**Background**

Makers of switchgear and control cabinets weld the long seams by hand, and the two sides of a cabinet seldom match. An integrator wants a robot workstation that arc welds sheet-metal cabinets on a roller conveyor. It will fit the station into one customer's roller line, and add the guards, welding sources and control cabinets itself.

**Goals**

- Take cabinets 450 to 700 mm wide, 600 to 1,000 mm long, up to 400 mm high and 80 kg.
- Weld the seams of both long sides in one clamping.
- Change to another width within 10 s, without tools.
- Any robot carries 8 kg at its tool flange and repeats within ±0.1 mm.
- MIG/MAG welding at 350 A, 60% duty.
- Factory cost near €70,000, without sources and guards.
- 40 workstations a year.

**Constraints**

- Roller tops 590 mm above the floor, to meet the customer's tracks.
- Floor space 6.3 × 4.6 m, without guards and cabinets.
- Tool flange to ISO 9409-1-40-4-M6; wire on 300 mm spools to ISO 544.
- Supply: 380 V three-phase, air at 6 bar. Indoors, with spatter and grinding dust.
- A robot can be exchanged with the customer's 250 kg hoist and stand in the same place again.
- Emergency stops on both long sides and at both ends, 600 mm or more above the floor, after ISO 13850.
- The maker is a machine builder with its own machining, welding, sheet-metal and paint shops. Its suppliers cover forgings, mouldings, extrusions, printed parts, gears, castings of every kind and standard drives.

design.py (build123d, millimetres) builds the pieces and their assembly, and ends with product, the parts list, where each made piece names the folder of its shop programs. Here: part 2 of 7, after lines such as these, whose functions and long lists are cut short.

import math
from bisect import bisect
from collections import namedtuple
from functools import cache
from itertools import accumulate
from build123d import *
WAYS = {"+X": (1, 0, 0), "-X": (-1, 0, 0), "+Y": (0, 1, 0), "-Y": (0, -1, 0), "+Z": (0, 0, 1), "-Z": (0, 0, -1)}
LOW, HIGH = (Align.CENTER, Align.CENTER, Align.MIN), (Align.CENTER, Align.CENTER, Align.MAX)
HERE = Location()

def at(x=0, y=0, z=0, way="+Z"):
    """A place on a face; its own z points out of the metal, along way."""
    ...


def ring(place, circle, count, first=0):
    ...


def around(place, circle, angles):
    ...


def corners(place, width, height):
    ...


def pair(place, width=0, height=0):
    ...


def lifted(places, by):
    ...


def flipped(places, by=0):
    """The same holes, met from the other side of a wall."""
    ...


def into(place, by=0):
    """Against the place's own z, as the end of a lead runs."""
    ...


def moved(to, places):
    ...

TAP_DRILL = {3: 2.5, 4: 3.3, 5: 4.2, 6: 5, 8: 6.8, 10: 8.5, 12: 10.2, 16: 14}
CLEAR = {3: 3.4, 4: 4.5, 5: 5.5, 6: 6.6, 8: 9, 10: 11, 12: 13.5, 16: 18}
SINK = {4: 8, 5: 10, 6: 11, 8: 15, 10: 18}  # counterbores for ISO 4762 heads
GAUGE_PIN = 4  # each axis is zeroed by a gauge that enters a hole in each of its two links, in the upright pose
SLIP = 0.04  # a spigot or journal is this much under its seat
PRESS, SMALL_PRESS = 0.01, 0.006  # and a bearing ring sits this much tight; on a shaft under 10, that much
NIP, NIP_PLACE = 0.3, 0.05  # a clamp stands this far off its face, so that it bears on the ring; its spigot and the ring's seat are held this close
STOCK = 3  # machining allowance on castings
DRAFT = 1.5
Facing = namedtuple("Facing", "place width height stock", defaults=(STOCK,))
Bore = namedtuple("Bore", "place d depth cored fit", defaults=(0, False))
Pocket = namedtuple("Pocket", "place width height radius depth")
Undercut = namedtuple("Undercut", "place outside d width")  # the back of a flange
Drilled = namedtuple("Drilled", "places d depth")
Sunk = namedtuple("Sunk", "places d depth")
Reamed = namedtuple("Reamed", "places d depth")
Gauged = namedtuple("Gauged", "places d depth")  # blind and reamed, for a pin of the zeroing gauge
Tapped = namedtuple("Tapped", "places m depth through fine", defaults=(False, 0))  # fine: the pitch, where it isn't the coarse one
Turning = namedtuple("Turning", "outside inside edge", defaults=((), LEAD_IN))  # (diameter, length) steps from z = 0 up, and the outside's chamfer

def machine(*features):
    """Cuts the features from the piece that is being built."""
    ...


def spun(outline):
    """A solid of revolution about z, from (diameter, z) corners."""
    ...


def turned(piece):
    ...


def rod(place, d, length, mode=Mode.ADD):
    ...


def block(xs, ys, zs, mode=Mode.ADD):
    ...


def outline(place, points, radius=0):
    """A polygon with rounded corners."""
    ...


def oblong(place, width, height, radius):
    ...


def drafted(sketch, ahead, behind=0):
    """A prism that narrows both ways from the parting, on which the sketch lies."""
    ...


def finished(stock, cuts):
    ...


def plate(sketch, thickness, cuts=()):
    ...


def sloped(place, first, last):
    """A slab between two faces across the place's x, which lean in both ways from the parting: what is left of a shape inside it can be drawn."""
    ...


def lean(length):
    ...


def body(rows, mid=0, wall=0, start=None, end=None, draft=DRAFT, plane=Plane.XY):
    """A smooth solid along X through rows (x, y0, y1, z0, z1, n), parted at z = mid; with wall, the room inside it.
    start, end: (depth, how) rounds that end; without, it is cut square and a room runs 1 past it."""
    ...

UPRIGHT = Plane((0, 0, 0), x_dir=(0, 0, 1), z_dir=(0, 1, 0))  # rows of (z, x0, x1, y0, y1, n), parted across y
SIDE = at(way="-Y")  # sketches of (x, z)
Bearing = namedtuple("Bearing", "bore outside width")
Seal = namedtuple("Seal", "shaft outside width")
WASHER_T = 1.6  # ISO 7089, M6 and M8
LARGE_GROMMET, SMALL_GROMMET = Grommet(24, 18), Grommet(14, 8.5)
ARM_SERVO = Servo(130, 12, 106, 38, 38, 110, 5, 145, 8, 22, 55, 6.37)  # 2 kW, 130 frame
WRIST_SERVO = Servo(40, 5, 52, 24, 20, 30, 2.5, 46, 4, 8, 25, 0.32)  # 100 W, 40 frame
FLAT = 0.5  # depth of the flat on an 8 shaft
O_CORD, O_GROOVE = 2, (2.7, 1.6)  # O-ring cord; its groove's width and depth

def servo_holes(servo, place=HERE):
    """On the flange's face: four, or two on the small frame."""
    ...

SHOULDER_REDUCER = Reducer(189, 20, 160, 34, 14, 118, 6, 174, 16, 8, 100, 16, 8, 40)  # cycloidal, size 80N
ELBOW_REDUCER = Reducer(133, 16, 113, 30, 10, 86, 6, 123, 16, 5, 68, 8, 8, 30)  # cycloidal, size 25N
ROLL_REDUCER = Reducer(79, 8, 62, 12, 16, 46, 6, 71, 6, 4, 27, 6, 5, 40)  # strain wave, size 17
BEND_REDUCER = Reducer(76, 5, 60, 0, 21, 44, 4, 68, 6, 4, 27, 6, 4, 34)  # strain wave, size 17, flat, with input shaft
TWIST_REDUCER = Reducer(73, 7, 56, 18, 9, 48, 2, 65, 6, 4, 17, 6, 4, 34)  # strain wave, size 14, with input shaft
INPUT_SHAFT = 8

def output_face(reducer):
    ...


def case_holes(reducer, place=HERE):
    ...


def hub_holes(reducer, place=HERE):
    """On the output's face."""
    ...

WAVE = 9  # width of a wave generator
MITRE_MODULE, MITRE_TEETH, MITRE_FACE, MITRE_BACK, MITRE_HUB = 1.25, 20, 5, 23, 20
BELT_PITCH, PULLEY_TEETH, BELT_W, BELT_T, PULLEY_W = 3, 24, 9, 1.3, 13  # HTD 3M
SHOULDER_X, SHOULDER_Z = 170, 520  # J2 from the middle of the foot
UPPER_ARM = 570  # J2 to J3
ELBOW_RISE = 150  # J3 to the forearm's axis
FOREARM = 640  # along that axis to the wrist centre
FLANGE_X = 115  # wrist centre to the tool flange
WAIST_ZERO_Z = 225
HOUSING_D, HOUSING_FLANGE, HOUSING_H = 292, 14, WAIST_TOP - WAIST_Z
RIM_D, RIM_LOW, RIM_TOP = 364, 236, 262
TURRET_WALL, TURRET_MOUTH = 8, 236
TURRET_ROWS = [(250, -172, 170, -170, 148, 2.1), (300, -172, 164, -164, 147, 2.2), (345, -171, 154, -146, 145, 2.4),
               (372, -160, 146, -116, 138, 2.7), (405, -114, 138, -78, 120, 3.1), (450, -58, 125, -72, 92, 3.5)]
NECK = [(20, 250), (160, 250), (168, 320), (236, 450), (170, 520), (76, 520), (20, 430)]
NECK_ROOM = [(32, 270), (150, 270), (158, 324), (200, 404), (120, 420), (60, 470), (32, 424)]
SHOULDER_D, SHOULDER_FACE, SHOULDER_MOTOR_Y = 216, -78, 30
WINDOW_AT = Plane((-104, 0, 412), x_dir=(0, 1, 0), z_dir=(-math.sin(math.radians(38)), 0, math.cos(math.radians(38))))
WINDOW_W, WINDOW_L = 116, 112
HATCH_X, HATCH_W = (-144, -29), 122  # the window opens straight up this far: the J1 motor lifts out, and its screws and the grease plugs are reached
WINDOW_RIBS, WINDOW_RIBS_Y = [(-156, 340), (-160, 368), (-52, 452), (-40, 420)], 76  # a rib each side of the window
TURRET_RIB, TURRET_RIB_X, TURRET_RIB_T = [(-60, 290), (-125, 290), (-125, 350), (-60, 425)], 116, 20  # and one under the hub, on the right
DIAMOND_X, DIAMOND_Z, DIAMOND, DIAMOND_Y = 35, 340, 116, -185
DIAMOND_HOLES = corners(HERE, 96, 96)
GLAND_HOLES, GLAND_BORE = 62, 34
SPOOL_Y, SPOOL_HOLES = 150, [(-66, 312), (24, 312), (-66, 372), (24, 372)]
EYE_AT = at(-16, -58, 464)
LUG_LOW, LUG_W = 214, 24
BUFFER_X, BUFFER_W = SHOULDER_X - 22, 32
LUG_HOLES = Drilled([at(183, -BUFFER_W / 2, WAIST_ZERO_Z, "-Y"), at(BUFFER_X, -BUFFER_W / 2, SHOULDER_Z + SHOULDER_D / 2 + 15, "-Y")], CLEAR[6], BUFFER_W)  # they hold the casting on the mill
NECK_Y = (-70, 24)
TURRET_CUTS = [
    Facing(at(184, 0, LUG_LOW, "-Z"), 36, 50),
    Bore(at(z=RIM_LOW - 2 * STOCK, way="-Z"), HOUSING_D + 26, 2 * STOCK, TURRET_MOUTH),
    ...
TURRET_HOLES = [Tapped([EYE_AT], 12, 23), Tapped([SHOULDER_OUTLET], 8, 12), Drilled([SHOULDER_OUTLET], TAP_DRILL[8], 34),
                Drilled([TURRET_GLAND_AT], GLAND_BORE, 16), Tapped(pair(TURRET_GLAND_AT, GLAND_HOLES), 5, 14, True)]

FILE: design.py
TURRET_ZEROS = [Reamed([at(197, 0, WAIST_ZERO_Z, "+X")], GAUGE_PIN, 28), Gauged([at(SHOULDER_X + SHOULDER_D / 2, SHOULDER_FACE + 10, SHOULDER_Z, "+X")], GAUGE_PIN, 8)]
FLUTES = Drilled(around(at(z=380), 354, (-158, 158)), 20, 88)


def boss(place, d, ahead, behind, edge=0):
    """A round boss that narrows both ways from the parting, on which place lies."""
    with BuildPart() as solid:
        add(spun([(0, ahead), (d - 2 * lean(ahead), ahead), (d, 0), (d - 2 * lean(behind), -behind), (0, -behind)] if behind else
                 [(0, ahead), (d - 2 * lean(ahead), ahead), (d, 0), (0, 0)]))
        if edge:
            rims = solid.edges().filter_by(GeomType.CIRCLE).sort_by(Axis.Z)
            fillet([rims[0], rims[-1]], edge)
    return place * solid.part


@cache
def turret_outside():
    with BuildPart() as turret:
        add(spun([(0, RIM_LOW - 10), (HOUSING_D + 20, RIM_LOW - 10), (HOUSING_D + 22, RIM_LOW + 1), (RIM_D - 8, RIM_LOW + 2), (RIM_D, RIM_LOW + 6), (RIM_D, RIM_LOW + 16),
                  (RIM_D - 14, RIM_TOP - 3), (HOUSING_D, RIM_TOP), (0, RIM_TOP + 6)]) & sloped(SIDE * Rot(0, 0, 90), RIM_LOW - 2 * STOCK, 400))
        add(body(TURRET_ROWS, end=(12, "flat"), plane=UPRIGHT) & sloped(SIDE * Rot(0, 0, 90), 200, TURRET_ROWS[-1][0] - 0.5))
        add(drafted(outline(SIDE, NECK, 8), -NECK_Y[0], NECK_Y[1]))
        add(drafted(outline(SIDE, WINDOW_RIBS, 4), WINDOW_RIBS_Y, WINDOW_RIBS_Y))
        add(plate(outline(at(TURRET_RIB_X - TURRET_RIB_T, way="+X"), TURRET_RIB, 6), 2 * TURRET_RIB_T) & drafted(oblong(at(TURRET_RIB_X, 0, 350, "-Y"), TURRET_RIB_T, 200, 4), 130))
        hub = at(SHOULDER_X, 0, SHOULDER_Z, "-Y")
        add(boss(hub, SHOULDER_D, STOCK - SHOULDER_FACE, SHOULDER_MOTOR_Y - 4, 2.5))
        add(drafted(oblong(hub, 138, 138, 14), 0, SHOULDER_MOTOR_Y + STOCK))
        add(drafted(oblong(at(BUFFER_X, 0, SHOULDER_Z + SHOULDER_D / 2, "-Y"), 36, 56, 6), BUFFER_W / 2, BUFFER_W / 2))
        diamond = at(DIAMOND_X, -50, DIAMOND_Z, "-Y") * Rot(0, 0, 45)
        add(drafted(oblong(diamond, DIAMOND + 7, DIAMOND + 7, 12), STOCK - DIAMOND_Y - 50))
        add(drafted(oblong(diamond * Pos(DIAMOND / 2, 0), 19, 84, 6), -DIAMOND_Y - 52))  # pad of the conduit's gland
        add(drafted(oblong(at(-21, 90, 342, "+Y"), 128, 88, 12), SPOOL_Y + STOCK - 90))
        add(drafted(oblong(at(EYE_AT.position.X, 0, EYE_AT.position.Z - 21, "-Y"), 42, 50, 6), 78))
        add(drafted(outline(SIDE, [(170, LUG_LOW - STOCK), (196, LUG_LOW - STOCK), (196, 250), (170, 256)], 2), LUG_W / 2, LUG_W / 2))
    return turret.part


@cache
def turret_core():
    """The room for motor and harness, with its prints below, in the window and in the cable box."""
    with BuildPart() as core:
        add(body(TURRET_ROWS, wall=TURRET_WALL, end=(12, "flat"), plane=UPRIGHT))
        add(drafted(outline(SIDE, NECK_ROOM, 10), 61, 15))
        block((-200, 200), (-200, 200), (200, RIM_TOP + 8), Mode.SUBTRACT)
        add(spun([(0, 186), (TURRET_MOUTH, 190), (TURRET_MOUTH, RIM_TOP + 12), (0, RIM_TOP + 12)]))
        add(drafted(oblong(at(-100, 0, 236, "-Y"), 92, 92, 6), 56, 56))
        window = Plane(WINDOW_AT.origin, x_dir=WINDOW_AT.z_dir, z_dir=(0, 1, 0)).location
        add(drafted(oblong(window, 76, WINDOW_L, 5), WINDOW_W / 2, WINDOW_W / 2))
        add(drafted(oblong(at(sum(HATCH_X) / 2, 0, 420, "-Y"), HATCH_X[1] - HATCH_X[0], 140, 6), HATCH_W / 2, HATCH_W / 2))
        diamond = at(DIAMOND_X, -40, DIAMOND_Z, "-Y") * Rot(0, 0, 45)
        add(drafted(oblong(diamond, DIAMOND - 8, DIAMOND - 8, 28), -DIAMOND_Y - 15))
    return core.part


@cache
def shoulder_core():
    face, floor = -SHOULDER_FACE, 22 - SHOULDER_MOTOR_Y
    return at(SHOULDER_X, 0, SHOULDER_Z, "-Y") * spun([(0, face + 28), (148, face + 28), (150, face), (152, floor + 14), (132, floor + 2), (82, floor), (80, -SHOULDER_MOTOR_Y - 28), (0, -SHOULDER_MOTOR_Y - 28)])


def make_turret():
    with BuildPart() as turret:
        add(turret_outside())
        add([turret_core(), shoulder_core()], mode=Mode.SUBTRACT)
        machine(LUG_HOLES, *TURRET_CUTS, *TURRET_HOLES, *TURRET_ZEROS)
        with Locations(*FLUTES.places):  # they end in the drill's point
            end = FLUTES.depth + 0.3 * FLUTES.d + 0.5
            add(spun([(0, 0), (FLUTES.d, 0), (FLUTES.d, -end), (0, -end - 0.3 * FLUTES.d)]), mode=Mode.SUBTRACT)
    return turret.part


COVER_T = 2


def cable_cover_outline():
    with BuildSketch() as sketch:
        RectangleRounded(DIAMOND, DIAMOND, 9)
        with Locations(*DIAMOND_HOLES):
            Circle(CLEAR[5] / 2, mode=Mode.SUBTRACT)
    return sketch.sketch


def make_cable_cover():
    with BuildPart() as cover:
        extrude(cable_cover_outline(), COVER_T)
    return cover.part


CONDUIT_D, GLAND_T, GLAND_L = 38, 7, 22


STRAIGHT_SOCKET, ANGLED_SOCKET = Pos(0, 0, GLAND_T), Pos(0, 0, GLAND_T) * Rot(0, 0, 115) * Rot(0, 42, 0) * Pos(0, 0, 10)


def make_conduit_gland(socket):
    with BuildPart() as gland:
        rod(socket * Pos(0, 0, -10), CONDUIT_D + 8, GLAND_L)
        if socket is ANGLED_SOCKET:
            add(at(z=GLAND_T) * Sphere(CONDUIT_D / 2 + 3.5, mode=Mode.PRIVATE))
        block((-40, 40), (-40, 40), (-30, 0), Mode.SUBTRACT)
        extrude(oblong(HERE, 78, 50, 10), GLAND_T)
        rod(HERE, GLAND_BORE, GLAND_T + 2, Mode.SUBTRACT)
        if socket is ANGLED_SOCKET:
            add(at(z=GLAND_T) * Sphere(CONDUIT_D / 2 + 0.3, mode=Mode.PRIVATE), mode=Mode.SUBTRACT)
        rod(socket * Pos(0, 0, -12), GLAND_BORE - 0.4, GLAND_L, Mode.SUBTRACT)
        rod(socket, CONDUIT_D + 1, GLAND_L, Mode.SUBTRACT)
        machine(Drilled(pair(at(z=GLAND_T), GLAND_HOLES), CLEAR[5], GLAND_T))
    return gland.part


def make_eye_bolt():
    """DIN 580 M12."""
    with BuildPart() as eye:
        add(spun([(0, -20), (11, -20), (12, -19.5), (12, 0), (30, 0), (30, 4), (18, 10), (0, 10)]))
        with Locations(at(z=26, way="+Y")):
            Torus(21, 6)
    return eye.part


# the holder for a wire spool up to ISO 544 S 300: 300 across, 103 wide, bore 50.5
SPOOL_PLATE = [(-95, 290), (95, 290), (95, 400), (38, 400), (38, 665), (-82, 665), (-82, 400), (-95, 400)]
SPOOL_T, SPINDLE_XZ, SPOOL_W = 6, (-28, 455), 103
SPOOL_AT = at(y=SPOOL_Y + SPOOL_T, way="-Y")
SPINDLE_FLANGE, SPOOL_OUT, HAND_NUT = 12, 54, (68, 14)  # a collar holds the spool this far off the plate, beyond the J2 encoder's end shield
SPINDLE = Turning([(108, SPINDLE_FLANGE), (64, SPOOL_OUT - SPINDLE_FLANGE), (50, SPOOL_W), HAND_NUT], [(0, SPOOL_OUT), (30, SPOOL_W + HAND_NUT[1])])
SPINDLE_HOLES = ring(HERE, 84, 3, 90)
SPINDLE_CUTS = [Tapped(flipped(SPINDLE_HOLES), 6, SPINDLE_FLANGE, True)]
# The wire guide stands on a post over the spool's middle, and its trumpet looks down along a tangent of the winding
WIRE_GUIDE_XZ, WIRE_GUIDE_TILT, WIRE_GUIDE_D, WIRE_GUIDE_IN, WIRE_GUIDE_OUT = (-40, 640), 40, 14, 30, 35
GUIDE_POST_D, WIRE_GUIDE_RISE, GUIDE_POST_HEAD, GUIDE_POST_BOLTS = 22, SPOOL_OUT + SPOOL_W / 2, 16, 12
GUIDE_POST = Turning([(GUIDE_POST_D, WIRE_GUIDE_RISE + GUIDE_POST_HEAD)])
GUIDE_POST_AT = at(*WIRE_GUIDE_XZ, way="-Z") * Rot(0, 0, WIRE_GUIDE_TILT)  # on the plate; its own x points to the spool
GUIDE_POST_CUTS = [Reamed([at(GUIDE_POST_D / 2, 0, WIRE_GUIDE_RISE, "+X")], WIRE_GUIDE_D, GUIDE_POST_D), Tapped(pair(at(way="-Z"), GUIDE_POST_BOLTS), 4, 12),
                   Tapped([at(z=WIRE_GUIDE_RISE + GUIDE_POST_HEAD)], 6, GUIDE_POST_HEAD - WIRE_GUIDE_D / 2 + 1, True)]


def spool_bracket_outline():
    with BuildSketch() as sketch:
        add(outline(HERE, SPOOL_PLATE, 5))
        for places, m in (([Pos(x, z) for x, z in SPOOL_HOLES], 8), (moved(Pos(*SPINDLE_XZ), SPINDLE_HOLES), 6)):
            with Locations(*places):
                Circle(CLEAR[m] / 2, mode=Mode.SUBTRACT)
    return sketch.sketch


SPOOL_BRACKET_CUTS = [Drilled(pair(into(GUIDE_POST_AT, -SPOOL_T), GUIDE_POST_BOLTS), CLEAR[4], SPOOL_T)]


def make_spool_bracket():
    with BuildPart() as bracket:
        extrude(spool_bracket_outline(), SPOOL_T)
        machine(*SPOOL_BRACKET_CUTS)
    return bracket.part


def make_spool_spindle():
    with BuildPart() as spindle:
        add(turned(SPINDLE))
        with Locations(at(z=sum(length for d, length in SPINDLE.outside))), PolarLocations(HAND_NUT[0] / 2 + 4, 8):  # flutes of the hand nut
            Cylinder(8, HAND_NUT[1], align=HIGH, mode=Mode.SUBTRACT)
        machine(*SPINDLE_CUTS)
    return spindle.part


def make_guide_post():
    return finished(turned(GUIDE_POST), GUIDE_POST_CUTS)


def make_wire_guide():
    """Along z, as the wire runs: the trumpet, the shank that the post's screw clamps, and the conduit's coupling."""
    shoulder, flare = GUIDE_POST_D / 2, 16
    with BuildPart() as guide:
        add(Pos(0, 0, -WIRE_GUIDE_IN) * turned(Turning([(WIRE_GUIDE_D - SLIP, WIRE_GUIDE_IN + shoulder), (22, WIRE_GUIDE_OUT - shoulder - 6), (16, 6)])))
        with BuildSketch(Plane.XZ) as way:
            with BuildLine():
                bore = Polyline((6, -WIRE_GUIDE_IN), (0, -WIRE_GUIDE_IN), (0, WIRE_GUIDE_OUT), (1.5, WIRE_GUIDE_OUT), (1.5, flare - WIRE_GUIDE_IN))
                TangentArc(bore @ 1, bore @ 0, tangent=(0, -1))
            make_face()
        revolve(way.sketch, Axis.Z, mode=Mode.SUBTRACT)
    return guide.part


# ---------------------------------------------------------------- upper arm: its origin on J2, its length along z

ARM_PARTING = -112
ARM_ROWS = [(20, -98, 98, -167, -86, 7), (70, -84, 84, -167, -86, 7), (120, -67, 67, -164, -86, 7), (200, -63, 63, -157, -85, 7),
            (440, -57, 57, -134, -79, 7), (500, -58, 58, -129, -78, 7), (560, -69, 69, -127, -77, 7)]
ARM_ROOM = [(112, -60, 60, -158, -92, 6), (200, -57, 57, -151, -91, 6), (440, -51, 51, -128, -85, 6), (490, -51, 51, -124, -84, 6)]
ArmHub = namedtuple("ArmHub", "z d outer inner reducer face pocket_d floor tail tail_d")
SHOULDER_HUB = ArmHub(0, 214, -170, -82, SHOULDER_REDUCER, SHOULDER_FACE - output_face(SHOULDER_REDUCER), 126, -136, 86, 48)
ELBOW_FACE, ELBOW_SEAT = -71, -58
ELBOW_HUB = ArmHub(UPPER_ARM, 154, -130, -74, ELBOW_REDUCER, ELBOW_SEAT - output_face(ELBOW_REDUCER), 92, -106, -56, 42)
PILOT, SPOT = 4, 1.5
ARM_LUGS = [(-26, 126, 36, 20), (-56, 484, 30, 26)]  # x, z, width and length of the cast lug beside each hub


def arm_hub_holes(hub):
    """Where the heads of the output screws bear."""
    return ring(at(0, hub.floor + SPOT, hub.z, "-Y"), hub.reducer.hub_circle, hub.reducer.hub_count, 180 / hub.reducer.hub_count)


SHOULDER_CLAMP_HOLES = pair(at(0, SHOULDER_HUB.floor, 62, "-Y"), 56)
ELBOW_CLAMP_HOLES = pair(at(0, ELBOW_HUB.floor + SPOT, UPPER_ARM, "-Y"), 76)
ARM_DRAINS = Drilled([at(0, hub.face + PILOT + STOCK, z, "+Y") for hub, z in ((SHOULDER_HUB, 89), (ELBOW_HUB, UPPER_ARM - 64))], CLEAR[5], 15)  # they also hold the casting on the mill
ARM_INLETS = [at(0, hub.floor + SPOT, hub.z, "-Y") for hub in (SHOULDER_HUB, ELBOW_HUB)]  # for grease
UPPER_ARM_CUTS = [cut for hub in (SHOULDER_HUB, ELBOW_HUB) for cut in (
    Bore(at(0, hub.face + PILOT + STOCK, hub.z, "+Y"), hub.reducer.body_d + 3, STOCK),
    Bore(at(0, hub.face + PILOT, hub.z, "+Y"), hub.reducer.hub, PILOT, 0, True),
    Bore(at(0, hub.floor, hub.z, "-Y"), hub.reducer.hub_circle + 20, SPOT),
    Tapped([at(0, hub.floor + SPOT, hub.z, "-Y")], 8, hub.face - hub.floor - SPOT, True),
    Drilled(arm_hub_holes(hub), CLEAR[8], hub.face - hub.floor - SPOT))] + [Tapped(SHOULDER_CLAMP_HOLES + ELBOW_CLAMP_HOLES, 4, 8)]
ARM_ZEROS = Gauged([at(WAYS[way][0] * hub.d / 2, hub.inner - 8, hub.z, way) for hub, way in ((SHOULDER_HUB, "+X"), (ELBOW_HUB, "-X"))], GAUGE_PIN, 5)


def teardrop(hub, y, margin=0):
    """The outline of a hub's pocket, at the level y."""
    big, small = hub.pocket_d / 2 - margin, hub.tail_d / 2 - margin
    way = math.copysign(1, hub.tail)
    sine = (big - small) / abs(hub.tail)
    cosine = math.sqrt(1 - sine * sine)
    touch = [(big * cosine, way * big * sine), (small * cosine, hub.tail + way * small * sine)]
    with BuildSketch() as sketch:
        Circle(big)
        with Locations((0, hub.tail)):
            Circle(small)
        add(outline(HERE, [*touch, *[(-x, z) for x, z in touch[::-1]]]))
    return at(0, y, hub.z, "-Y") * sketch.sketch


@cache
def upper_arm_outside():
    with BuildPart() as arm:
        add(body(ARM_ROWS, mid=ARM_PARTING, plane=UPRIGHT))
        for hub in (SHOULDER_HUB, ELBOW_HUB):
            add(boss(at(0, ARM_PARTING, hub.z, "-Y"), hub.d, ARM_PARTING - hub.outer, hub.inner - ARM_PARTING))
            d, depth = hub.reducer.flange_d + 6, hub.inner - hub.face - PILOT - STOCK
            add(at(0, hub.inner, hub.z, "+Y") * spun([(0, 5), (d + 2 * lean(depth + 5), 5), (d, 2 - depth), (d - 4, -depth), (0, -depth)]), mode=Mode.SUBTRACT)
        for x, z, width, length in ARM_LUGS:
            add(drafted(oblong(at(x, ARM_PARTING, z, "+Y"), width, length, 4), ELBOW_HUB.inner - 1 - ARM_PARTING, 6))
    return arm.part


@cache
def upper_arm_core():
    """The beam's room, and the two pockets, in which it is printed."""
    with BuildPart() as core:
        add(body(ARM_ROOM, mid=ARM_PARTING, start=(8, "flat"), end=(8, "flat"), plane=UPRIGHT))
        for hub in (SHOULDER_HUB, ELBOW_HUB):
            extrude(teardrop(hub, hub.floor), hub.floor - hub.outer + 22, taper=DRAFT)
        extrude(oblong(at(0, -140.5, 78), 40, 35, 10), 60)
        extrude(oblong(at(0, -107.5, UPPER_ARM - 46, "-Z"), 36, 31, 10), 60)
    return core.part


def make_upper_arm():
    with BuildPart() as arm:
        add(upper_arm_outside())
        add(upper_arm_core(), mode=Mode.SUBTRACT)
        machine(ARM_DRAINS, *UPPER_ARM_CUTS, ARM_ZEROS)
    return arm.part


def between(a, b):
    """A place at a that looks to b, and the distance."""
    way = Vector(b) - Vector(a)
    return Plane(a, z_dir=way).location, way.length


SHOULDER_MOUTH, SHOULDER_THROAT = (0, -180, 40), (0, -145, 100)  # the conduit's way into the arm
ELBOW_MOUTH, ELBOW_THROAT = (0, -150, UPPER_ARM + 6), (0, -115, UPPER_ARM - 60)
CLAMP_WALL, CLAMP_SOCKET, CLAMP_COLLAR = 4, 20, 36


def conduit_clamp(hub, mouth, throat, holes, cap, backed=False):
    """Closes the pocket as far as cap reaches from its middle, and takes the conduit's end in a slanted socket. backed: the socket keeps its wall behind the plate"""
    place, length = between(mouth, throat)
    with BuildPart() as clamp:
        extrude(teardrop(hub, hub.outer + 2, 2), -CLAMP_WALL)
        with BuildPart() as socket:
            rod(place, CONDUIT_D + 2 * CLAMP_WALL, length + 10)
            extrude(teardrop(hub, hub.outer + 2 + CLAMP_WALL, 2), 60, mode=Mode.INTERSECT)
        if backed:
            rod(place, CONDUIT_D + 2 * CLAMP_WALL, CLAMP_COLLAR)
        for hole in holes:
            rod(hole, 12, hole.position.Y - hub.outer - 2)
        block((-70, 70), (-200, -90), (hub.z + cap, hub.z - math.copysign(100, hub.tail)), Mode.SUBTRACT)
        rod(place * Pos(0, 0, -30), CONDUIT_D + 1, 30 + CLAMP_SOCKET, Mode.SUBTRACT)
        rod(place, GLAND_BORE - 2, length + 10, Mode.SUBTRACT)
        machine(Drilled(lifted(holes, 4), CLEAR[4], 4), Sunk(lifted(holes, 64), SINK[4], 60))
    return clamp.part


def make_shoulder_clamp():
    return conduit_clamp(SHOULDER_HUB, SHOULDER_MOUTH, SHOULDER_THROAT, SHOULDER_CLAMP_HOLES, 42)


def make_elbow_clamp():
    return conduit_clamp(ELBOW_HUB, ELBOW_MOUTH, ELBOW_THROAT, ELBOW_CLAMP_HOLES, 60, backed=True)


# ---------------------------------------------------------------- elbow housing: its origin on the forearm's axis, above J3

BARREL_D, BARREL_BACK, BARREL_FRONT, BARREL_ROOM = 140, 20, 224, 122
ELBOW_D, ELBOW_MOTOR_Y = 152, 35
ELBOW_AT = at(0, ELBOW_SEAT, -ELBOW_RISE, "-Y")
ELBOW_MOTOR_AT = at(0, ELBOW_MOTOR_Y, -ELBOW_RISE, "-Y") * Rot(0, 0, 180)
WEB = [(-66, -110), (-40, -76), (24, -74), (34, -30), (184, -30), (74, -214), (0, -220)]
WEB_POCKET = [(70, -80), (140, -80), (90, -164), (84, -116)]
WEB_HOLES = Drilled([at(x, -5, z, "-Y") for x, z in ((86, -90), (122, -90), (96, -132))], CLEAR[6], 10)  # they hold the casting on the mill
ROLL_BEARING, ROLL_SPIGOT = Bearing(70, 100, 13), 100  # crossed roller 7013
ROLL_BEARING_X = BARREL_FRONT - 2 - ROLL_BEARING.width
BACK_AT, FRONT_AT = at(BARREL_BACK, way="-X"), at(BARREL_FRONT, way="+X")
BACK_HOLES, FRONT_HOLES = ring(BACK_AT, 116, 4, 45), ring(FRONT_AT, 118, 6)
FEEDER_PAD_AT = at(100, 0, 72)
FEEDER_PAD_HOLES = corners(FEEDER_PAD_AT, 96, 44)
BOX_AT = at(140, -72, -12, "-Y")  # the cable box on the barrel's right
BOX_SIZE, BOX_WINDOW = (74, 104), (44, 56)
BOX_HOLES = pair(HERE, 0, 88)

ELBOW_OUTLET = at(-(ELBOW_D + 3) / 2, 0, -ELBOW_RISE, "-X")  # for grease
ELBOW_ZEROS = Gauged([ELBOW_OUTLET * Pos(ELBOW_SEAT + 7, 0), at(BARREL_FRONT - 8, 0, BARREL_D / 2)], GAUGE_PIN, 7)

ELBOW_CUTS = [
    Facing(at(0, ELBOW_FACE, -ELBOW_RISE, "-Y"), 154, 154),
    Bore(at(0, ELBOW_FACE, -ELBOW_RISE, "-Y"), ELBOW_REDUCER.flange_d + 2, ELBOW_SEAT - ELBOW_FACE, 103),
    Bore(ELBOW_AT, ELBOW_REDUCER.body_d, ELBOW_REDUCER.inner + O_GROOVE[1], 103, True),
    Tapped(case_holes(ELBOW_REDUCER, ELBOW_AT), 5, 12),
    Facing(BOX_AT, BOX_SIZE[0] + 6, BOX_SIZE[1] + 6),
    Pocket(BOX_AT, *BOX_WINDOW, 9, 26),
    Tapped(moved(BOX_AT, BOX_HOLES), 5, 11),
    Facing(at(0, ELBOW_MOTOR_Y, -ELBOW_RISE, "+Y"), 144, 144),
    Bore(at(0, ELBOW_MOTOR_Y, -ELBOW_RISE, "+Y"), ARM_SERVO.spigot, ARM_SERVO.pilot + 1, 80, True),
    Tapped(flipped(servo_holes(ARM_SERVO, ELBOW_MOTOR_AT)), 8, 16),
    Facing(BACK_AT, 142, 142, STOCK + 2),
    Bore(BACK_AT, ROLL_SPIGOT, 24, 92, True),
    Tapped(BACK_HOLES, 6, 12),
    Tapped([ELBOW_OUTLET], 8, 18, True),
    Facing(FRONT_AT, 146, 146, STOCK + 2),
    Bore(FRONT_AT, ROLL_BEARING.outside, BARREL_FRONT - ROLL_BEARING_X, 90, True),
    Tapped(FRONT_HOLES, 5, 11),
    Facing(FEEDER_PAD_AT, 146, 76, STOCK + 2),
    Tapped(FEEDER_PAD_HOLES, 6, 12),
]


@cache
def elbow_outside():
    with BuildPart() as housing:
        back, front = BARREL_BACK - STOCK, BARREL_FRONT + STOCK
        add(at(back - 4, way="+X") * spun([(0, 0), (BARREL_D, 0), (BARREL_D, front - back + 8), (0, front - back + 8)]) & sloped(SIDE, back - 1.5, front + 1.5))
        add(drafted(outline(SIDE, WEB, 12), 44, ELBOW_MOTOR_Y - 5))
        add([drafted(outline(at(y=-45, way="-Y"), WEB_POCKET, 6), 0, 40), drafted(outline(at(y=ELBOW_MOTOR_Y, way="-Y"), WEB_POCKET, 6), ELBOW_MOTOR_Y - 5)], mode=Mode.SUBTRACT)
        hub = at(0, 0, -ELBOW_RISE, "-Y")
        add(boss(hub, ELBOW_D + 3, STOCK - ELBOW_FACE, 20))
        add(drafted(oblong(hub, 140, 140, 14), 12, ELBOW_MOTOR_Y + STOCK))
        add(drafted(oblong(at(BOX_AT.position.X, 0, BOX_AT.position.Z, "-Y"), BOX_SIZE[0] + 4, BOX_SIZE[1] + 4, 10), STOCK - BOX_AT.position.Y))
        add(drafted(oblong(at(FEEDER_PAD_AT.position.X, 0, 56, "-Y"), 140, 40, 3), 34, 34))
    return housing.part


@cache
def barrel_core():
    return at(way="+X") * spun([(0, -16), (92, -14), (92, 38), (BARREL_ROOM, 54), (BARREL_ROOM, 188), (90, 204), (90, 262), (0, 264)])


@cache
def elbow_core():
    face, floor = -ELBOW_FACE, 22 - ELBOW_MOTOR_Y
    return at(0, 0, -ELBOW_RISE, "-Y") * spun([(0, face + 28), (101, face + 28), (103, face), (104, 24), (122, 12), (122, floor + 8), (108, floor), (82, floor), (80, -ELBOW_MOTOR_Y - 28), (0, -ELBOW_MOTOR_Y - 28)])


def make_elbow_housing():
    with BuildPart() as housing:
        add(elbow_outside())
        add([barrel_core(), elbow_core()], mode=Mode.SUBTRACT)
        machine(WEB_HOLES, *ELBOW_CUTS, ELBOW_ZEROS)
    return housing.part


BOX_DEPTH, ELBOW_BOX_WALL, BOX_SINK = 54, 4, 3
ELBOW_GLAND_AT = at(-BOX_SIZE[0] / 2, -12, 27, "-X")
LEAD_WAY_AT, LEAD_WAY = at(-BOX_SIZE[0] / 2, 37.5, 20, "-X"), (20, 26, 7)  # the welding cores, the feeder's leads and the gas hose leave here
INSERT_D, INSERT_L = 6, 8


def make_elbow_box():
    with BuildPart() as box:
        extrude(oblong(HERE, *BOX_SIZE, 6), BOX_DEPTH)
        fillet(box.faces().sort_by(Axis.Z)[-1].edges(), 3)
        extrude(oblong(Pos(2, 0), BOX_SIZE[0] - 12, BOX_SIZE[1] - 8, 3), BOX_DEPTH - ELBOW_BOX_WALL, mode=Mode.SUBTRACT)
        for hole in BOX_HOLES:
            rod(hole, 14, BOX_DEPTH)
        machine(Drilled(lifted(BOX_HOLES, BOX_DEPTH), CLEAR[5], BOX_DEPTH), Sunk(lifted(BOX_HOLES, BOX_DEPTH), SINK[5], BOX_SINK),
                Drilled([ELBOW_GLAND_AT], GLAND_BORE, 9), Pocket(LEAD_WAY_AT, *LEAD_WAY, 11), Drilled(pair(ELBOW_GLAND_AT, GLAND_HOLES), INSERT_D, 9))
    return box.part


def make_insert():
    return spun([(5, 0), (INSERT_D, 0), (INSERT_D, -INSERT_L), (5, -INSERT_L)])


# J4: motor flange, hollow shaft, clamp ring and roll flange
ROLL_MOTOR_X, ROLL_GRUB_X, ROLL_SEAT_X = 8, 15, 34
ROLL_AT = at(ROLL_SEAT_X, way="+X")
ROLL_MOTOR_AT = at(ROLL_MOTOR_X, way="+X")
MOTOR_FLANGE = Turning([(BARREL_D - 2, BARREL_BACK - ROLL_MOTOR_X), (ROLL_SPIGOT - SLIP, ROLL_SEAT_X - BARREL_BACK)],
                       [(WRIST_SERVO.spigot, ROLL_SEAT_X - ROLL_MOTOR_X - ROLL_REDUCER.inner - 1), (ROLL_REDUCER.body_d, ROLL_REDUCER.inner + 1)])
REAR_COVER_HOLES = around(at(way="-Z"), 116, (90, 210, 330))
ROLL_LEAD_SLOTS = around(at(way="-Z"), 92, (152, 208))  # ways of the J3 and J4 motors' leads, which pass before their contacts are latched into the plugs
ROLL_LEAD_AT = [slot * Pos(-1.3, y) for slot, ys in zip(ROLL_LEAD_SLOTS, ((-3, 5), (-4, 4))) for y in ys]
ROLL_PLUG_AT = at((BARREL_D - 2) / 2, 0, ROLL_GRUB_X - ROLL_MOTOR_X, "+X")  # way of the grease, and of the key to the wave generator's set screw
ROLL_PLUG_CUTS = [Tapped([ROLL_PLUG_AT], 6, 9), Drilled([ROLL_PLUG_AT], TAP_DRILL[6], 56)]
MOTOR_FLANGE_CUTS = [
    Tapped(servo_holes(WRIST_SERVO, at(way="-Z") * Rot(0, 0, 90)), 4, 9),
    Drilled(ring(at(way="-Z"), 116, 4, 45), CLEAR[6], BARREL_BACK - ROLL_MOTOR_X),
    Tapped(REAR_COVER_HOLES, 4, BARREL_BACK - ROLL_MOTOR_X, True),
    *(Pocket(slot, 13, 22, 6.4, (ROLL_SEAT_X - ROLL_MOTOR_X + 1) / 2) for slot in ROLL_LEAD_SLOTS + flipped(ROLL_LEAD_SLOTS, ROLL_MOTOR_X - ROLL_SEAT_X)),
    Tapped(case_holes(ROLL_REDUCER, at(z=ROLL_SEAT_X - ROLL_MOTOR_X)), 4, 10),
]


def make_motor_flange():
    with BuildPart() as flange:
        add(turned(MOTOR_FLANGE))
        machine(*MOTOR_FLANGE_CUTS, *ROLL_PLUG_CUTS)
    return flange.part


ROLL_WAVE_TAP = Tapped([at(10, 0, ROLL_GRUB_X - ROLL_SEAT_X, "+X")], 4, 7, True)


def make_roll_generator():
    with BuildPart() as generator:
        rod(at(z=-ROLL_REDUCER.inner), ROLL_REDUCER.bore, WAVE)
        rod(at(z=-ROLL_REDUCER.inner, way="-Z"), 20, 10.5)
        rod(at(z=-30), WRIST_SERVO.shaft, 40, Mode.SUBTRACT)
        machine(ROLL_WAVE_TAP)
    return generator.part


SHAFT_PILOT, SHAFT_END, SHAFT_BORE = 3, 8, 38
SHAFT_X = ROLL_SEAT_X + output_face(ROLL_REDUCER) - SHAFT_PILOT
ROLL_FLANGE_SPIGOT, SHAFT_GAP = 3, 0.5  # the flange stands off the shaft's end by as much as the shim is thick, so it clamps the ring with each shim of the set
SHAFT_SEAT_L = ROLL_BEARING.width - ROLL_FLANGE_SPIGOT - SHAFT_GAP
SHAFT_L = ROLL_BEARING_X + SHAFT_SEAT_L - SHAFT_X
SHIM_T = 0.5  # picked to the measured gap, so that the crossed roller and the reducer's own bearing don't strain each other
ROLL_SHAFT = Turning([(52, SHAFT_L - SHAFT_SEAT_L - 10), (76, 10 - SHIM_T), (ROLL_BEARING.bore, SHAFT_SEAT_L + SHIM_T)],
                     [(ROLL_REDUCER.hub, SHAFT_PILOT), (10, SHAFT_END), (SHAFT_BORE, SHAFT_L - SHAFT_PILOT - SHAFT_END)])
SHAFT_WINDOW_X = 172
SHAFT_HOLES = ring(at(z=SHAFT_L), 54, 6)
ROLL_SHAFT_CUTS = [
    Drilled(flipped(hub_holes(ROLL_REDUCER), SHAFT_PILOT - output_face(ROLL_REDUCER)), CLEAR[5], SHAFT_END),
    Tapped(SHAFT_HOLES, 5, 12),
    Pocket(at(-26, 0, SHAFT_WINDOW_X - SHAFT_X, "-X"), 22, 40, 10.5, 12),
]


def make_roll_shaft():
    with BuildPart() as shaft:
        add(turned(ROLL_SHAFT))
        machine(*ROLL_SHAFT_CUTS)
    return shaft.part


def make_roll_shim():
    return spun([(ROLL_BEARING.bore + 0.2, 0), (78, 0), (78, SHIM_T), (ROLL_BEARING.bore + 0.2, SHIM_T)])


RING_T, ROLL_SEAL = 8, Seal(76, 90, 7)
RING_SPIGOT = BARREL_FRONT + NIP - ROLL_BEARING_X - ROLL_BEARING.width
CLAMP_RING = Turning([(ROLL_BEARING.outside - SLIP, RING_SPIGOT), (BARREL_D - 2, RING_T)], [(ROLL_SEAL.outside - 4, RING_SPIGOT + RING_T - ROLL_SEAL.width), (ROLL_SEAL.outside, ROLL_SEAL.width)])
CLAMP_RING_HOLES = ring(at(z=RING_SPIGOT + RING_T), 118, 6)
CLAMP_RING_CUTS = [Drilled(CLAMP_RING_HOLES, CLEAR[5], RING_T), Sunk(CLAMP_RING_HOLES, SINK[5], 5)]


def make_clamp_ring():
    with BuildPart() as clamp:
        add(turned(CLAMP_RING))
        machine(*CLAMP_RING_CUTS)
    return clamp.part


ROOT_X, ROOT_T, ROOT_PILOT, ROOT_CIRCLE = 247, 13, (74, 3), 126  # the forearm's flange

ROOT_ANGLES = [quarter + side * 15 for quarter in (0, 90, 180, 270) for side in (-1, 1)]
ROLL_FLANGE_X, ROLL_FLANGE_SINK = SHAFT_X + SHAFT_L + SHAFT_GAP, 6.5
ROLL_FLANGE_T = ROOT_X - BARREL_FRONT - RING_T - 1
ROLL_FLANGE_L = ROOT_X + ROOT_PILOT[1] - ROLL_FLANGE_X
ROLL_FLANGE = Turning([(ROLL_BEARING.bore - SLIP, ROLL_FLANGE_SPIGOT), (ROLL_SEAL.shaft, ROLL_FLANGE_L - ROLL_FLANGE_SPIGOT - ROLL_FLANGE_T - ROOT_PILOT[1]), (BARREL_D, ROLL_FLANGE_T), (ROOT_PILOT[0] - SLIP, ROOT_PILOT[1])],
                      [(SHAFT_BORE, ROLL_FLANGE_L)])
ROLL_FLANGE_CUTS = [Drilled(ring(at(z=ROLL_FLANGE_L), 54, 6), CLEAR[5], ROLL_FLANGE_L), Sunk(ring(at(z=ROLL_FLANGE_L), 54, 6), SINK[5], ROLL_FLANGE_SINK),
                    Tapped(around(at(z=ROLL_FLANGE_L - ROOT_PILOT[1]), ROOT_CIRCLE, ROOT_ANGLES), 5, ROLL_FLANGE_T, True)]
ROLL_ZERO = Gauged([at(0, BARREL_D / 2, ROLL_FLANGE_L - ROOT_PILOT[1] - ROLL_FLANGE_T / 2, "+Y")], GAUGE_PIN, 7)


def make_roll_flange():
    with BuildPart() as flange:
        add(turned(ROLL_FLANGE))
        machine(*ROLL_FLANGE_CUTS, ROLL_ZERO)
    return flange.part


REAR_COVER_ROWS = [(-118, -58, 58, -58, 58, 2), (-88, -66, 66, -66, 67, 2.1), (-30, -69, 69, -68, 69, 2.1), (ROLL_MOTOR_X, -69, 69, -69, 69, 2)]
REAR_WALL = 3
REAR_LEAD_AT = Plane((-58, 50, -50), z_dir=(0, 1, -1)).location  # way of the J3 motor's leads


def make_rear_cover():
    holes = moved(ROLL_MOTOR_AT, REAR_COVER_HOLES)
    with BuildPart() as cover:
        add(body(REAR_COVER_ROWS, start=(10, "flat"), draft=0))
        with BuildPart() as panel:  # the raised side
            with BuildSketch(at(-42, 30, 2, "+Y")):
                RectangleRounded(100, 104, 6)
            with BuildSketch(at(-34, 80, 2, "+Y")):
                RectangleRounded(84, 92, 6)
            loft()
        add(body(REAR_COVER_ROWS, wall=REAR_WALL, start=(10, "flat"), draft=0), mode=Mode.SUBTRACT)
        block((-72, ROLL_MOTOR_X - REAR_WALL), (20, 76), (-40, 44), Mode.SUBTRACT)
        for hole in holes:
            rod(hole, 15, 104)
        machine(Drilled(lifted(holes, 6), CLEAR[4], 6), Sunk(lifted(holes, 136), SINK[4], 130), Drilled([REAR_LEAD_AT], LARGE_GROMMET.hole, 16),
                Sunk([REAR_LEAD_AT * Pos(0, 0, 20)], LARGE_GROMMET.hole + 5, 20))
    return cover.part


# ---------------------------------------------------------------- forearm: in the elbow housing's frame

FORK_H, FORK_FACE, FORK_GAP, THROAT_X = 108, 56, 43, 520
FOREARM_ROWS = [(254, -53, 53, -53, 53, 2), (274, -54, 54, -53, 53, 2.3), (302, -59, 59, -54, 54, 5), (340, -60, 60, -54, 54, 9),
                (600, -60, 60, -54, 54, 9), (FOREARM + FORK_H / 2, -60, 60, -54, 54, 9)]
BAY = (330, 494, 64)  # the motors' room: from, to, height
BEND_SPAN, TWIST_SPAN = 270, 189  # belts of 612 and 450
PLATE_Y, MOTOR_PLATE, MOTOR_PLATE_HOLES, TENSION = 48, (52, 86, 4), (30, 75), 3
BEND_MOTOR_AT = at(FOREARM - BEND_SPAN, PLATE_Y, 0, "+Y")
TWIST_MOTOR_AT = at(FOREARM - TWIST_SPAN, -PLATE_Y, 0, "-Y")
CHEEK_SEAT, CHEEK_BORE = 53, BEND_REDUCER.body_d
BELT_COVER_X, BELT_COVER_H, BELT_COVER_DEPTH, BELT_COVER_STOCK = (305, 690), 100, 23, 2
BELT_COVER_SLOTS = [(304.7, 690.3, BELT_COVER_H + 0.6, -BELT_COVER_STOCK), (*BELT_COVER_X, BELT_COVER_H, 6), (346, 680, 72, BELT_COVER_DEPTH)]  # from x, to x, height, at z
BELT_ROOM_SLOTS = [(324, 685, 90, -16), (323, 686, 92, -BELT_COVER_STOCK), (324, 685, 90, 5), (353, 677, 67, BELT_COVER_DEPTH - 4)]
BELT_COVER_HOLES = [(314, 0), (500, -41), (500, 41), (590, -41), (590, 41)]
PULLEY_Y = 60
ROOT_AT = at(ROOT_X, way="-X")
ROOT_RIB, ROOT_RIB_T = [(254, 46), (296, 46), (296, 54), (264, 65), (254, 65)], 18  # on the left, between the flange and the belt cover
ROOT_HOLES = around(at(ROOT_X + ROOT_T, way="+X"), ROOT_CIRCLE, ROOT_ANGLES)


def cheek_cuts(way, motor):
    y = WAYS[way][1]
    seat = at(FOREARM, y * CHEEK_SEAT, 0, way)
    return [Facing(at(492, y * FORK_FACE, 0, way), 420, 112, 5),
            Pocket(motor * Pos(0, 0, FORK_FACE - PLATE_Y), MOTOR_PLATE[0] + 2 * TENSION + 2, MOTOR_PLATE[1] + 0.5, 6.5, FORK_FACE - PLATE_Y),
            Bore(at(FOREARM, y * FORK_FACE, 0, way), BEND_REDUCER.flange_d + 1, FORK_FACE - CHEEK_SEAT),
            Bore(seat, CHEEK_BORE, CHEEK_SEAT - FORK_GAP + 1, 0, True),
            Tapped(case_holes(BEND_REDUCER, seat), 4, CHEEK_SEAT - FORK_GAP + 1, True),
            Tapped(corners(motor, *MOTOR_PLATE_HOLES), 4, 8),
            Tapped([at(x, y * FORK_FACE, z, way) for x, z in BELT_COVER_HOLES], 4, 8)]


FOREARM_CUTS = [*cheek_cuts("+Y", BEND_MOTOR_AT), *cheek_cuts("-Y", TWIST_MOTOR_AT),
                Facing(ROOT_AT, 146, 146, STOCK + 2), Bore(ROOT_AT, ROOT_PILOT[0], ROOT_PILOT[1] + 1, 40, True), Undercut(ROOT_AT * Pos(0, 0, -ROOT_T), BARREL_D, ROOT_CIRCLE - 12, 4),
                Drilled(flipped(ROOT_HOLES, -ROOT_T), CLEAR[5], ROOT_T)]
FOREARM_ZERO = Gauged([at(FOREARM, FORK_GAP + 6, FORK_H / 2)], GAUGE_PIN, 9)


@cache
def forearm_outside():
    with BuildPart() as forearm:
        add(body(FOREARM_ROWS, end=(FORK_H / 2, "y"), draft=2.5))
        front = ROOT_X + ROOT_T
        add(at(way="+X") * spun([(0, ROOT_X - 8), (BARREL_D, ROOT_X - 8), (BARREL_D, front + 4), (0, front + 4)]) & sloped(HERE, ROOT_X - STOCK - 1.5, front + 2))
        add(drafted(outline(HERE, ROOT_RIB, 2), ROOT_RIB_T / 2, ROOT_RIB_T / 2))
        with BuildPart(mode=Mode.SUBTRACT):  # the fork's gap, narrowest at the parting
            for z in (-60, 0, 60):
                with BuildSketch(at(THROAT_X + 100, 0, z)):
                    RectangleRounded(200 + 2 * lean(abs(z)), 2 * FORK_GAP + 2 * lean(abs(z)), 14)
            loft(ruled=True)
    return forearm.part


@cache
def forearm_core():
    with BuildPart() as core:
        extrude(oblong(at((BAY[0] + BAY[1]) / 2, 0, 0, "+Y"), BAY[1] - BAY[0], BAY[2], 14), 88, both=True)
        extrude(oblong(at(BAY[0] - 8, way="+X"), 72, 92, 14), BAY[1] - BAY[0] + 24)
        add(at(way="+X") * spun([(0, 212), (40, 213), (40, 262), (72, 280), (72, 330), (0, 330)]))
    return core.part


def make_forearm():
    with BuildPart() as forearm:
        add(forearm_outside())
        add(forearm_core(), mode=Mode.SUBTRACT)
        machine(*FOREARM_CUTS, FOREARM_ZERO)
    return forearm.part


MOTOR_PLATE_CUTS = [Bore(at(z=MOTOR_PLATE[2]), WRIST_SERVO.spigot, MOTOR_PLATE[2], WRIST_SERVO.spigot - 1, True), Tapped(servo_holes(WRIST_SERVO, at(z=MOTOR_PLATE[2])), 4, MOTOR_PLATE[2], True)]


def motor_plate_outline():
    with BuildSketch() as sketch:
        RectangleRounded(*MOTOR_PLATE[:2], 7)
        Circle(WRIST_SERVO.spigot / 2 - 0.5, mode=Mode.SUBTRACT)
        with GridLocations(*MOTOR_PLATE_HOLES, 2, 2):
            SlotCenterToCenter(2 * TENSION, CLEAR[4], mode=Mode.SUBTRACT)
    return sketch.sketch


@cache
def make_motor_plate():
    with BuildPart() as plate:
        extrude(motor_plate_outline(), MOTOR_PLATE[2])
        machine(*MOTOR_PLATE_CUTS)
    return plate.part


COVER_SEAT = 8  # of the screw heads, above the forearm's face
BELT_COVER_SCREWS = [at(x, z, COVER_SEAT) for x, z in BELT_COVER_HOLES]
BELT_COVER_CUTS = [Facing(at(sum(BELT_COVER_X) / 2, way="-Z"), 392, 106, BELT_COVER_STOCK), Sunk(lifted(BELT_COVER_SCREWS, BELT_COVER_DEPTH - COVER_SEAT), SINK[4], BELT_COVER_DEPTH - COVER_SEAT),
                   Drilled(BELT_COVER_SCREWS, CLEAR[4], COVER_SEAT)]


def slot_loft(slots):
    with BuildPart() as shape:
        for x0, x1, height, z in slots:
            with BuildSketch(at((x0 + x1) / 2, 0, z)):
                SlotOverall(x1 - x0, height)
        loft(ruled=True)
    return shape.part


@cache
def belt_cover_core():
    with BuildPart() as core:
        add(slot_loft(BELT_ROOM_SLOTS))
        with Locations(*[(x, 1.04 * z, -BELT_COVER_STOCK) for x, z in BELT_COVER_HOLES[1:]]):
            Cone(8, 9, BELT_COVER_DEPTH, align=LOW, mode=Mode.SUBTRACT)
    return core.part


@cache
def make_belt_cover():
    with BuildPart() as cover:
        add(slot_loft(BELT_COVER_SLOTS))
        add(belt_cover_core(), mode=Mode.SUBTRACT)
        machine(*BELT_COVER_CUTS)
    return cover.part


# ---------------------------------------------------------------- wrist: its origin at the wrist centre, J6 along x

HEAD_D, HEAD_FACE, NOSE_X = 88, 41.5, 110
WRIST_ROWS = [(0, -40, 40, -42, 42, 4.5), (30, -40, 40, -41, 41, 4), (58, -41, 41, -41, 41, 2.8), (84, -41, 41, -41, 41, 2), (NOSE_X + 2 * STOCK, -41, 41, -41, 41, 2)]
BEND_AT = at(0, CHEEK_SEAT + BEND_REDUCER.flange, 0, "-Y")
BEND_HUB_Y = CHEEK_SEAT + BEND_REDUCER.flange - output_face(BEND_REDUCER)
BEND_WALL, WRIST_ROOM = 8, 38
TWIST_SEAT_X = 84
TWIST_AT = at(TWIST_SEAT_X, way="+X")
TRUNNION_SEAT, TRUNNION_FLANGE = 31.5, (56, 5.5)
TRUNNION_HOLES = ring(at(0, -TRUNNION_SEAT, 0, "-Y"), 47, 4, 45)
CHEEK_BEARING, CROSS_BEARING = Bearing(30, 42, 7), Bearing(8, 19, 6)  # 6806 and 698
CHEEK_BEARING_Y = 46

WRIST_CUTS = [
    Facing(at(0, -HEAD_FACE, 0, "-Y"), 92, 92, STOCK + 1.5),
    Bore(at(0, -HEAD_FACE, 0, "-Y"), TRUNNION_FLANGE[0] + 1, HEAD_FACE - TRUNNION_SEAT, 32),
    Bore(at(0, -TRUNNION_SEAT, 0, "-Y"), WRIST_ROOM, TRUNNION_SEAT + BEND_HUB_Y - BEND_WALL, 0, True),
    Tapped(TRUNNION_HOLES, 4, 8),
    Facing(at(0, HEAD_FACE, 0, "+Y"), 92, 92, STOCK + 1.5),
    Bore(at(0, HEAD_FACE, 0, "+Y"), BEND_REDUCER.body_d + 2, HEAD_FACE - BEND_HUB_Y - 3),
    Bore(at(0, BEND_HUB_Y + 3, 0, "+Y"), BEND_REDUCER.hub, 3, 0, True),
    Drilled(flipped(hub_holes(BEND_REDUCER, BEND_AT)), CLEAR[4], BEND_WALL),
    Facing(at(NOSE_X, way="+X"), 86, 86),
    Bore(at(NOSE_X, way="+X"), TWIST_REDUCER.flange_d + 1, NOSE_X - TWIST_SEAT_X, 48),
    Bore(TWIST_AT, TWIST_REDUCER.body_d, TWIST_REDUCER.inner + 1, 48, True),
    Tapped(case_holes(TWIST_REDUCER, TWIST_AT), 4, 9),
]
TWIST_ZERO_X = 104.5
WRIST_ZEROS = [Gauged([at(0, HEAD_FACE - 8, HEAD_D / 2)], GAUGE_PIN, 7), Reamed([at(TWIST_ZERO_X, 0, HEAD_D / 2)], GAUGE_PIN, 8)]


@cache
def wrist_outside():
    with BuildPart() as wrist:
        add(body(WRIST_ROWS, draft=1) & sloped(HERE, -20, NOSE_X + STOCK))
        side = HEAD_FACE + STOCK + 0.5
        add(at(way="+Y") * spun([(0, -50), (HEAD_D, -50), (HEAD_D, 50), (0, 50)]) & sloped(Rot(0, 0, 90), -side, side))
    return wrist.part


@cache
def wrist_core():
    with BuildPart() as core:
        add(at(way="-Y") * spun([(0, -17), (28, -17), (32, -15), (32, 70), (0, 71)]))
        add(at(way="+X") * spun([(0, 0), (30, 0), (36, 24), (48, 50), (48, 140), (0, 141)]))
    return core.part


def make_wrist_housing():
    with BuildPart() as wrist:
        add(wrist_outside())
        add(wrist_core(), mode=Mode.SUBTRACT)
        machine(*WRIST_CUTS, *WRIST_ZEROS)
    return wrist.part


BOLT_RING_T = 2  # spreads the load of the J5 output screws on the casting


def bolt_ring_outline():
    with BuildSketch() as sketch:
        Circle(WRIST_ROOM / 2 - 0.5)
        Circle(8, mode=Mode.SUBTRACT)
        with PolarLocations(BEND_REDUCER.hub_circle / 2, BEND_REDUCER.hub_count, 180 / BEND_REDUCER.hub_count):
            Circle(CLEAR[4] / 2, mode=Mode.SUBTRACT)
    return sketch.sketch


def make_bolt_ring():
    return plate(bolt_ring_outline(), BOLT_RING_T)


TRUNNION_L = CHEEK_BEARING_Y + CHEEK_BEARING.width + 2 - MITRE_BACK
TRUNNION_AT = at(0, -MITRE_BACK, 0, "-Y")
CROSS_SEAT = (CROSS_BEARING.outside - PRESS, CROSS_BEARING.width)
TRUNNION = Turning([(WRIST_ROOM - SLIP, TRUNNION_SEAT - MITRE_BACK), TRUNNION_FLANGE, (33, CHEEK_BEARING_Y - TRUNNION_SEAT - TRUNNION_FLANGE[1]), (CHEEK_BEARING.bore + PRESS, CHEEK_BEARING.width + 2)],
                   [CROSS_SEAT, (16, TRUNNION_L - 2 * CROSS_BEARING.width), CROSS_SEAT])
TRUNNION_CUTS = [Drilled(ring(at(z=TRUNNION_SEAT - MITRE_BACK + TRUNNION_FLANGE[1]), 47, 4, 45), CLEAR[4], TRUNNION_FLANGE[1])]


def make_trunnion():
    with BuildPart() as trunnion:
        add(turned(TRUNNION))
        machine(*TRUNNION_CUTS)
    return trunnion.part


CAP_SPIGOT, FLOAT = CHEEK_SEAT - CHEEK_BEARING_Y, 0.5  # the reducer locates the wrist, so this bearing has room to settle
BEARING_CAP = Turning([(CHEEK_BORE - SLIP, CAP_SPIGOT), (BEND_REDUCER.flange_d, BEND_REDUCER.flange)], [(CHEEK_BEARING.outside - PRESS, CHEEK_BEARING.width + FLOAT), (38, BEND_REDUCER.flange - FLOAT)])
BEARING_CAP_CUTS = [Drilled(case_holes(BEND_REDUCER, at(z=CAP_SPIGOT + BEND_REDUCER.flange)), CLEAR[4], BEND_REDUCER.flange)]


def make_bearing_cap():
    with BuildPart() as cap:
        add(turned(BEARING_CAP))
        machine(*BEARING_CAP_CUTS)
    return cap.part


CROSS_Y = 11  # the cross shaft's inner end, from the wrist centre
CROSS_COLLAR = PULLEY_Y - MITRE_BACK - TRUNNION_L
CROSS_SHAFT = Turning([(INPUT_SHAFT + SMALL_PRESS, MITRE_BACK + TRUNNION_L - CROSS_Y), (11, CROSS_COLLAR), (INPUT_SHAFT, PULLEY_W)])
CROSS_SHAFT_CUTS = [Pocket(at(INPUT_SHAFT / 2, 0, z, "+X"), 16, 7, 2.1, FLAT) for z in (MITRE_BACK - 4.5 - CROSS_Y, PULLEY_Y + PULLEY_W / 2 - CROSS_Y)]


def make_cross_shaft():
    with BuildPart() as shaft:
        add(turned(CROSS_SHAFT))
        machine(*CROSS_SHAFT_CUTS)
    return shaft.part


# ISO 9409-1-40-4-M6
TOOL_PILOT, TOOL_RECESS, TOOL_CIRCLE = 1.5, 25, 40
TOOL_FLANGE_X = TWIST_SEAT_X + output_face(TWIST_REDUCER) - TOOL_PILOT
TOOL_FLANGE_L, TOOL_WEB = FLANGE_X - TOOL_FLANGE_X, 5
TOOL_FLANGE = Turning([(72, TOOL_FLANGE_L - 6), (50, 6)], [(TWIST_REDUCER.hub, TOOL_PILOT), (8, TOOL_WEB), (TOOL_RECESS, TOOL_FLANGE_L - TOOL_PILOT - TOOL_WEB)])
TOOL_FLANGE_CUTS = [Drilled(flipped(hub_holes(TWIST_REDUCER), TOOL_PILOT - output_face(TWIST_REDUCER)), CLEAR[4], TOOL_WEB),
                    Tapped(ring(at(z=TOOL_FLANGE_L), TOOL_CIRCLE, 4, 45), 6, TOOL_FLANGE_L - TOOL_PILOT, True),
                    Reamed(around(at(z=TOOL_FLANGE_L), TOOL_CIRCLE, (0,)), 6, TOOL_FLANGE_L - TOOL_PILOT)]
TOOL_ZERO = Gauged([at(0, TOOL_FLANGE.outside[0][0] / 2, TWIST_ZERO_X - TOOL_FLANGE_X, "+Y")], GAUGE_PIN, 6)


def make_tool_flange():
    with BuildPart() as flange:
        add(turned(TOOL_FLANGE))
        machine(*TOOL_FLANGE_CUTS, TOOL_ZERO)
    return flange.part


# ---------------------------------------------------------------- torch: in the wrist's frame, set off toward +z

# The adapter is the insulating flange: the heads of its screws lie 6 below the torch arm, and the arm's screws end in blind holes
ADAPTER_PILOT, ADAPTER_T, TORCH_ARM_W, SLOT = 3.5, 24, 36, 2
ADAPTER_TOP = at(z=ADAPTER_PILOT + ADAPTER_T)
TORCH_ADAPTER = Turning([(TOOL_RECESS - SLIP, ADAPTER_PILOT), (86, ADAPTER_T)])
ADAPTER_HOLES, ADAPTER_SINK, WASHER_SINK = ring(ADAPTER_TOP * Pos(0, 0, -SLOT), TOOL_CIRCLE, 4, 45), 12 + WASHER_T, 13
TORCH_ADAPTER_CUTS = [Pocket(ADAPTER_TOP, TORCH_ARM_W + 0.1, 110, 10.5, SLOT), Sunk(lifted(ADAPTER_HOLES, SLOT), WASHER_SINK, ADAPTER_SINK + SLOT), Drilled(ADAPTER_HOLES, CLEAR[6], ADAPTER_T - SLOT),
                      Tapped(pair(ADAPTER_TOP * Pos(0, 0, -SLOT), 0, 20), 8, 16), Reamed(around(at(z=ADAPTER_PILOT, way="-Z"), TOOL_CIRCLE, (0,)), 6, 9)]
TORCH_ARM_X, SENSOR_X, SENSOR_L, TORCH_OFFSET = FLANGE_X + ADAPTER_T - SLOT, 210, 27, 115
TORCH_ARM = [(TORCH_ARM_X, -20), (TORCH_ARM_X + 16, -20), (TORCH_ARM_X + 16, 24), (178, 58), (SENSOR_X, 58), (SENSOR_X, 90), (164, 90), (TORCH_ARM_X, 50)]
SENSOR_HOLES = pair(at(SENSOR_X, 0, 74, "+X"), 18)
TORCH_ARM_AT = at(y=TORCH_ARM_W / 2, way="-Y")
TORCH_ARM_CUTS = [Drilled([at(TORCH_ARM_X + 16, z, TORCH_ARM_W / 2, "+X") for z in (-10, 10)], CLEAR[8], 16), Tapped(moved(TORCH_ARM_AT.inverse(), SENSOR_HOLES), 6, 14)]
NECK_BEND, NECK_R, NECK_D = 32, 110, 14
NECK_START = SENSOR_X + SENSOR_L + 40
NECK_END = (NECK_START + NECK_R * math.sin(math.radians(NECK_BEND)), TORCH_OFFSET - NECK_R * (1 - math.cos(math.radians(NECK_BEND))))
NOZZLE_AT = Plane((NECK_END[0], 0, NECK_END[1]), z_dir=(math.cos(math.radians(NECK_BEND)), 0, -math.sin(math.radians(NECK_BEND)))).location


def make_torch_adapter():
    with BuildPart() as adapter:
        add(turned(TORCH_ADAPTER))
        machine(*TORCH_ADAPTER_CUTS)
    return adapter.part


def torch_arm_outline():
    return outline(HERE, TORCH_ARM, 6.5)


def make_torch_arm():
    with BuildPart() as arm:
        extrude(torch_arm_outline(), TORCH_ARM_W)
        machine(*TORCH_ARM_CUTS)
    return arm.part


def make_collision_sensor():
    with BuildPart() as sensor:
        middle = at(SENSOR_X, 0, 96, "+X")
        for start, length, inset in ((0, 10, 0), (10, 8, 12), (18, SENSOR_L - 18, 0)):
            extrude(oblong(middle * Pos(0, 0, start), 74 - inset, 98 - inset, 26 - inset / 2), length)
        add(at(SENSOR_X, 0, TORCH_OFFSET, "-X") * spun([(0, 0), (44, 0), (44, 38), (30, 52), (26, 68), (0, 68)]))
        machine(Drilled(lifted(SENSOR_HOLES, 10), CLEAR[6], 10), Sunk(lifted(SENSOR_HOLES, SENSOR_L), SINK[6], SENSOR_L - 10))
    return sensor.part


def make_neck_nut():
    return at(SENSOR_X + SENSOR_L, 0, TORCH_OFFSET, "+X") * turned(Turning([(16, 4), (24, 14)]))


def make_torch_neck():
    start = SENSOR_X + SENSOR_L + 18
    with BuildPart() as neck:
        with BuildLine(Plane.XZ):
            straight = Line((start, TORCH_OFFSET), (NECK_START, TORCH_OFFSET))
            TangentArc((NECK_START, TORCH_OFFSET), NECK_END, tangent=straight % 1)
        with BuildSketch(at(start, 0, TORCH_OFFSET, "+X")):
            Circle(NECK_D / 2)
        sweep()
        rod(NOZZLE_AT, NECK_D, 22)
    return neck.part


def make_diffuser():
    return NOZZLE_AT * Pos(0, 0, 22) * turned(Turning([(20, 16)]))


def make_nozzle():
    return NOZZLE_AT * spun([(0, 38), (21, 38), (21, 98), (16, 116), (13, 116), (17, 90), (7, 90), (5, 116), (0, 116)])


# ---------------------------------------------------------------- wire feeder and hood: in the elbow housing's frame

BRACKET_SIZE = (170, 94, 12)  # it and its screws keep 12 away from the live feeder's foot and screws
BRACKET_AT = FEEDER_PAD_AT * Pos(-25, 10)
TRAY_X, TRAY_Y, TRAY_T, TRAY_SINK = (-134, 152), (-60, 158), 12, 7.5
TRAY_Z = FEEDER_PAD_AT.position.Z + BRACKET_SIZE[2]
FEEDER_Z = TRAY_Z + TRAY_T
TRAY_HOLES = corners(at(62, 16, FEEDER_Z), 100, 52)
FEEDER_HOLES = [at(x, y, FEEDER_Z) for y, xs in ((73, (-40, 102)), (140, (-20, 82))) for x in xs]
VALVE_AT = at(124, -34, FEEDER_Z)
VALVE_HOLES = pair(VALVE_AT, 0, 34)
WRAP_D, WRAP_RISE, WRAP_SEAT = 27, 24, 30
WRAP_CLAMP_AT, WRAP_HOLES = at(-108, -12, FEEDER_Z), pair(HERE, 0, 42)  # it takes the pull of the wrapped leads off their terminals
HOOD_T, HOOD_R, HOOD_TOP, HOOD_LIP = 1.2, 1.2, 318, 24
HOOD_SIDE_HOLES = [at(x, TRAY_Y[0], TRAY_Z + TRAY_T / 2, "-Y") for x in (-112, -10, 92)]
HOOD_FRONT_HOLES = [at(TRAY_X[1], y, TRAY_Z + TRAY_T / 2, "+X") for y in (0, 146)]
WIRE_Y, WIRE_Z = 112, 185
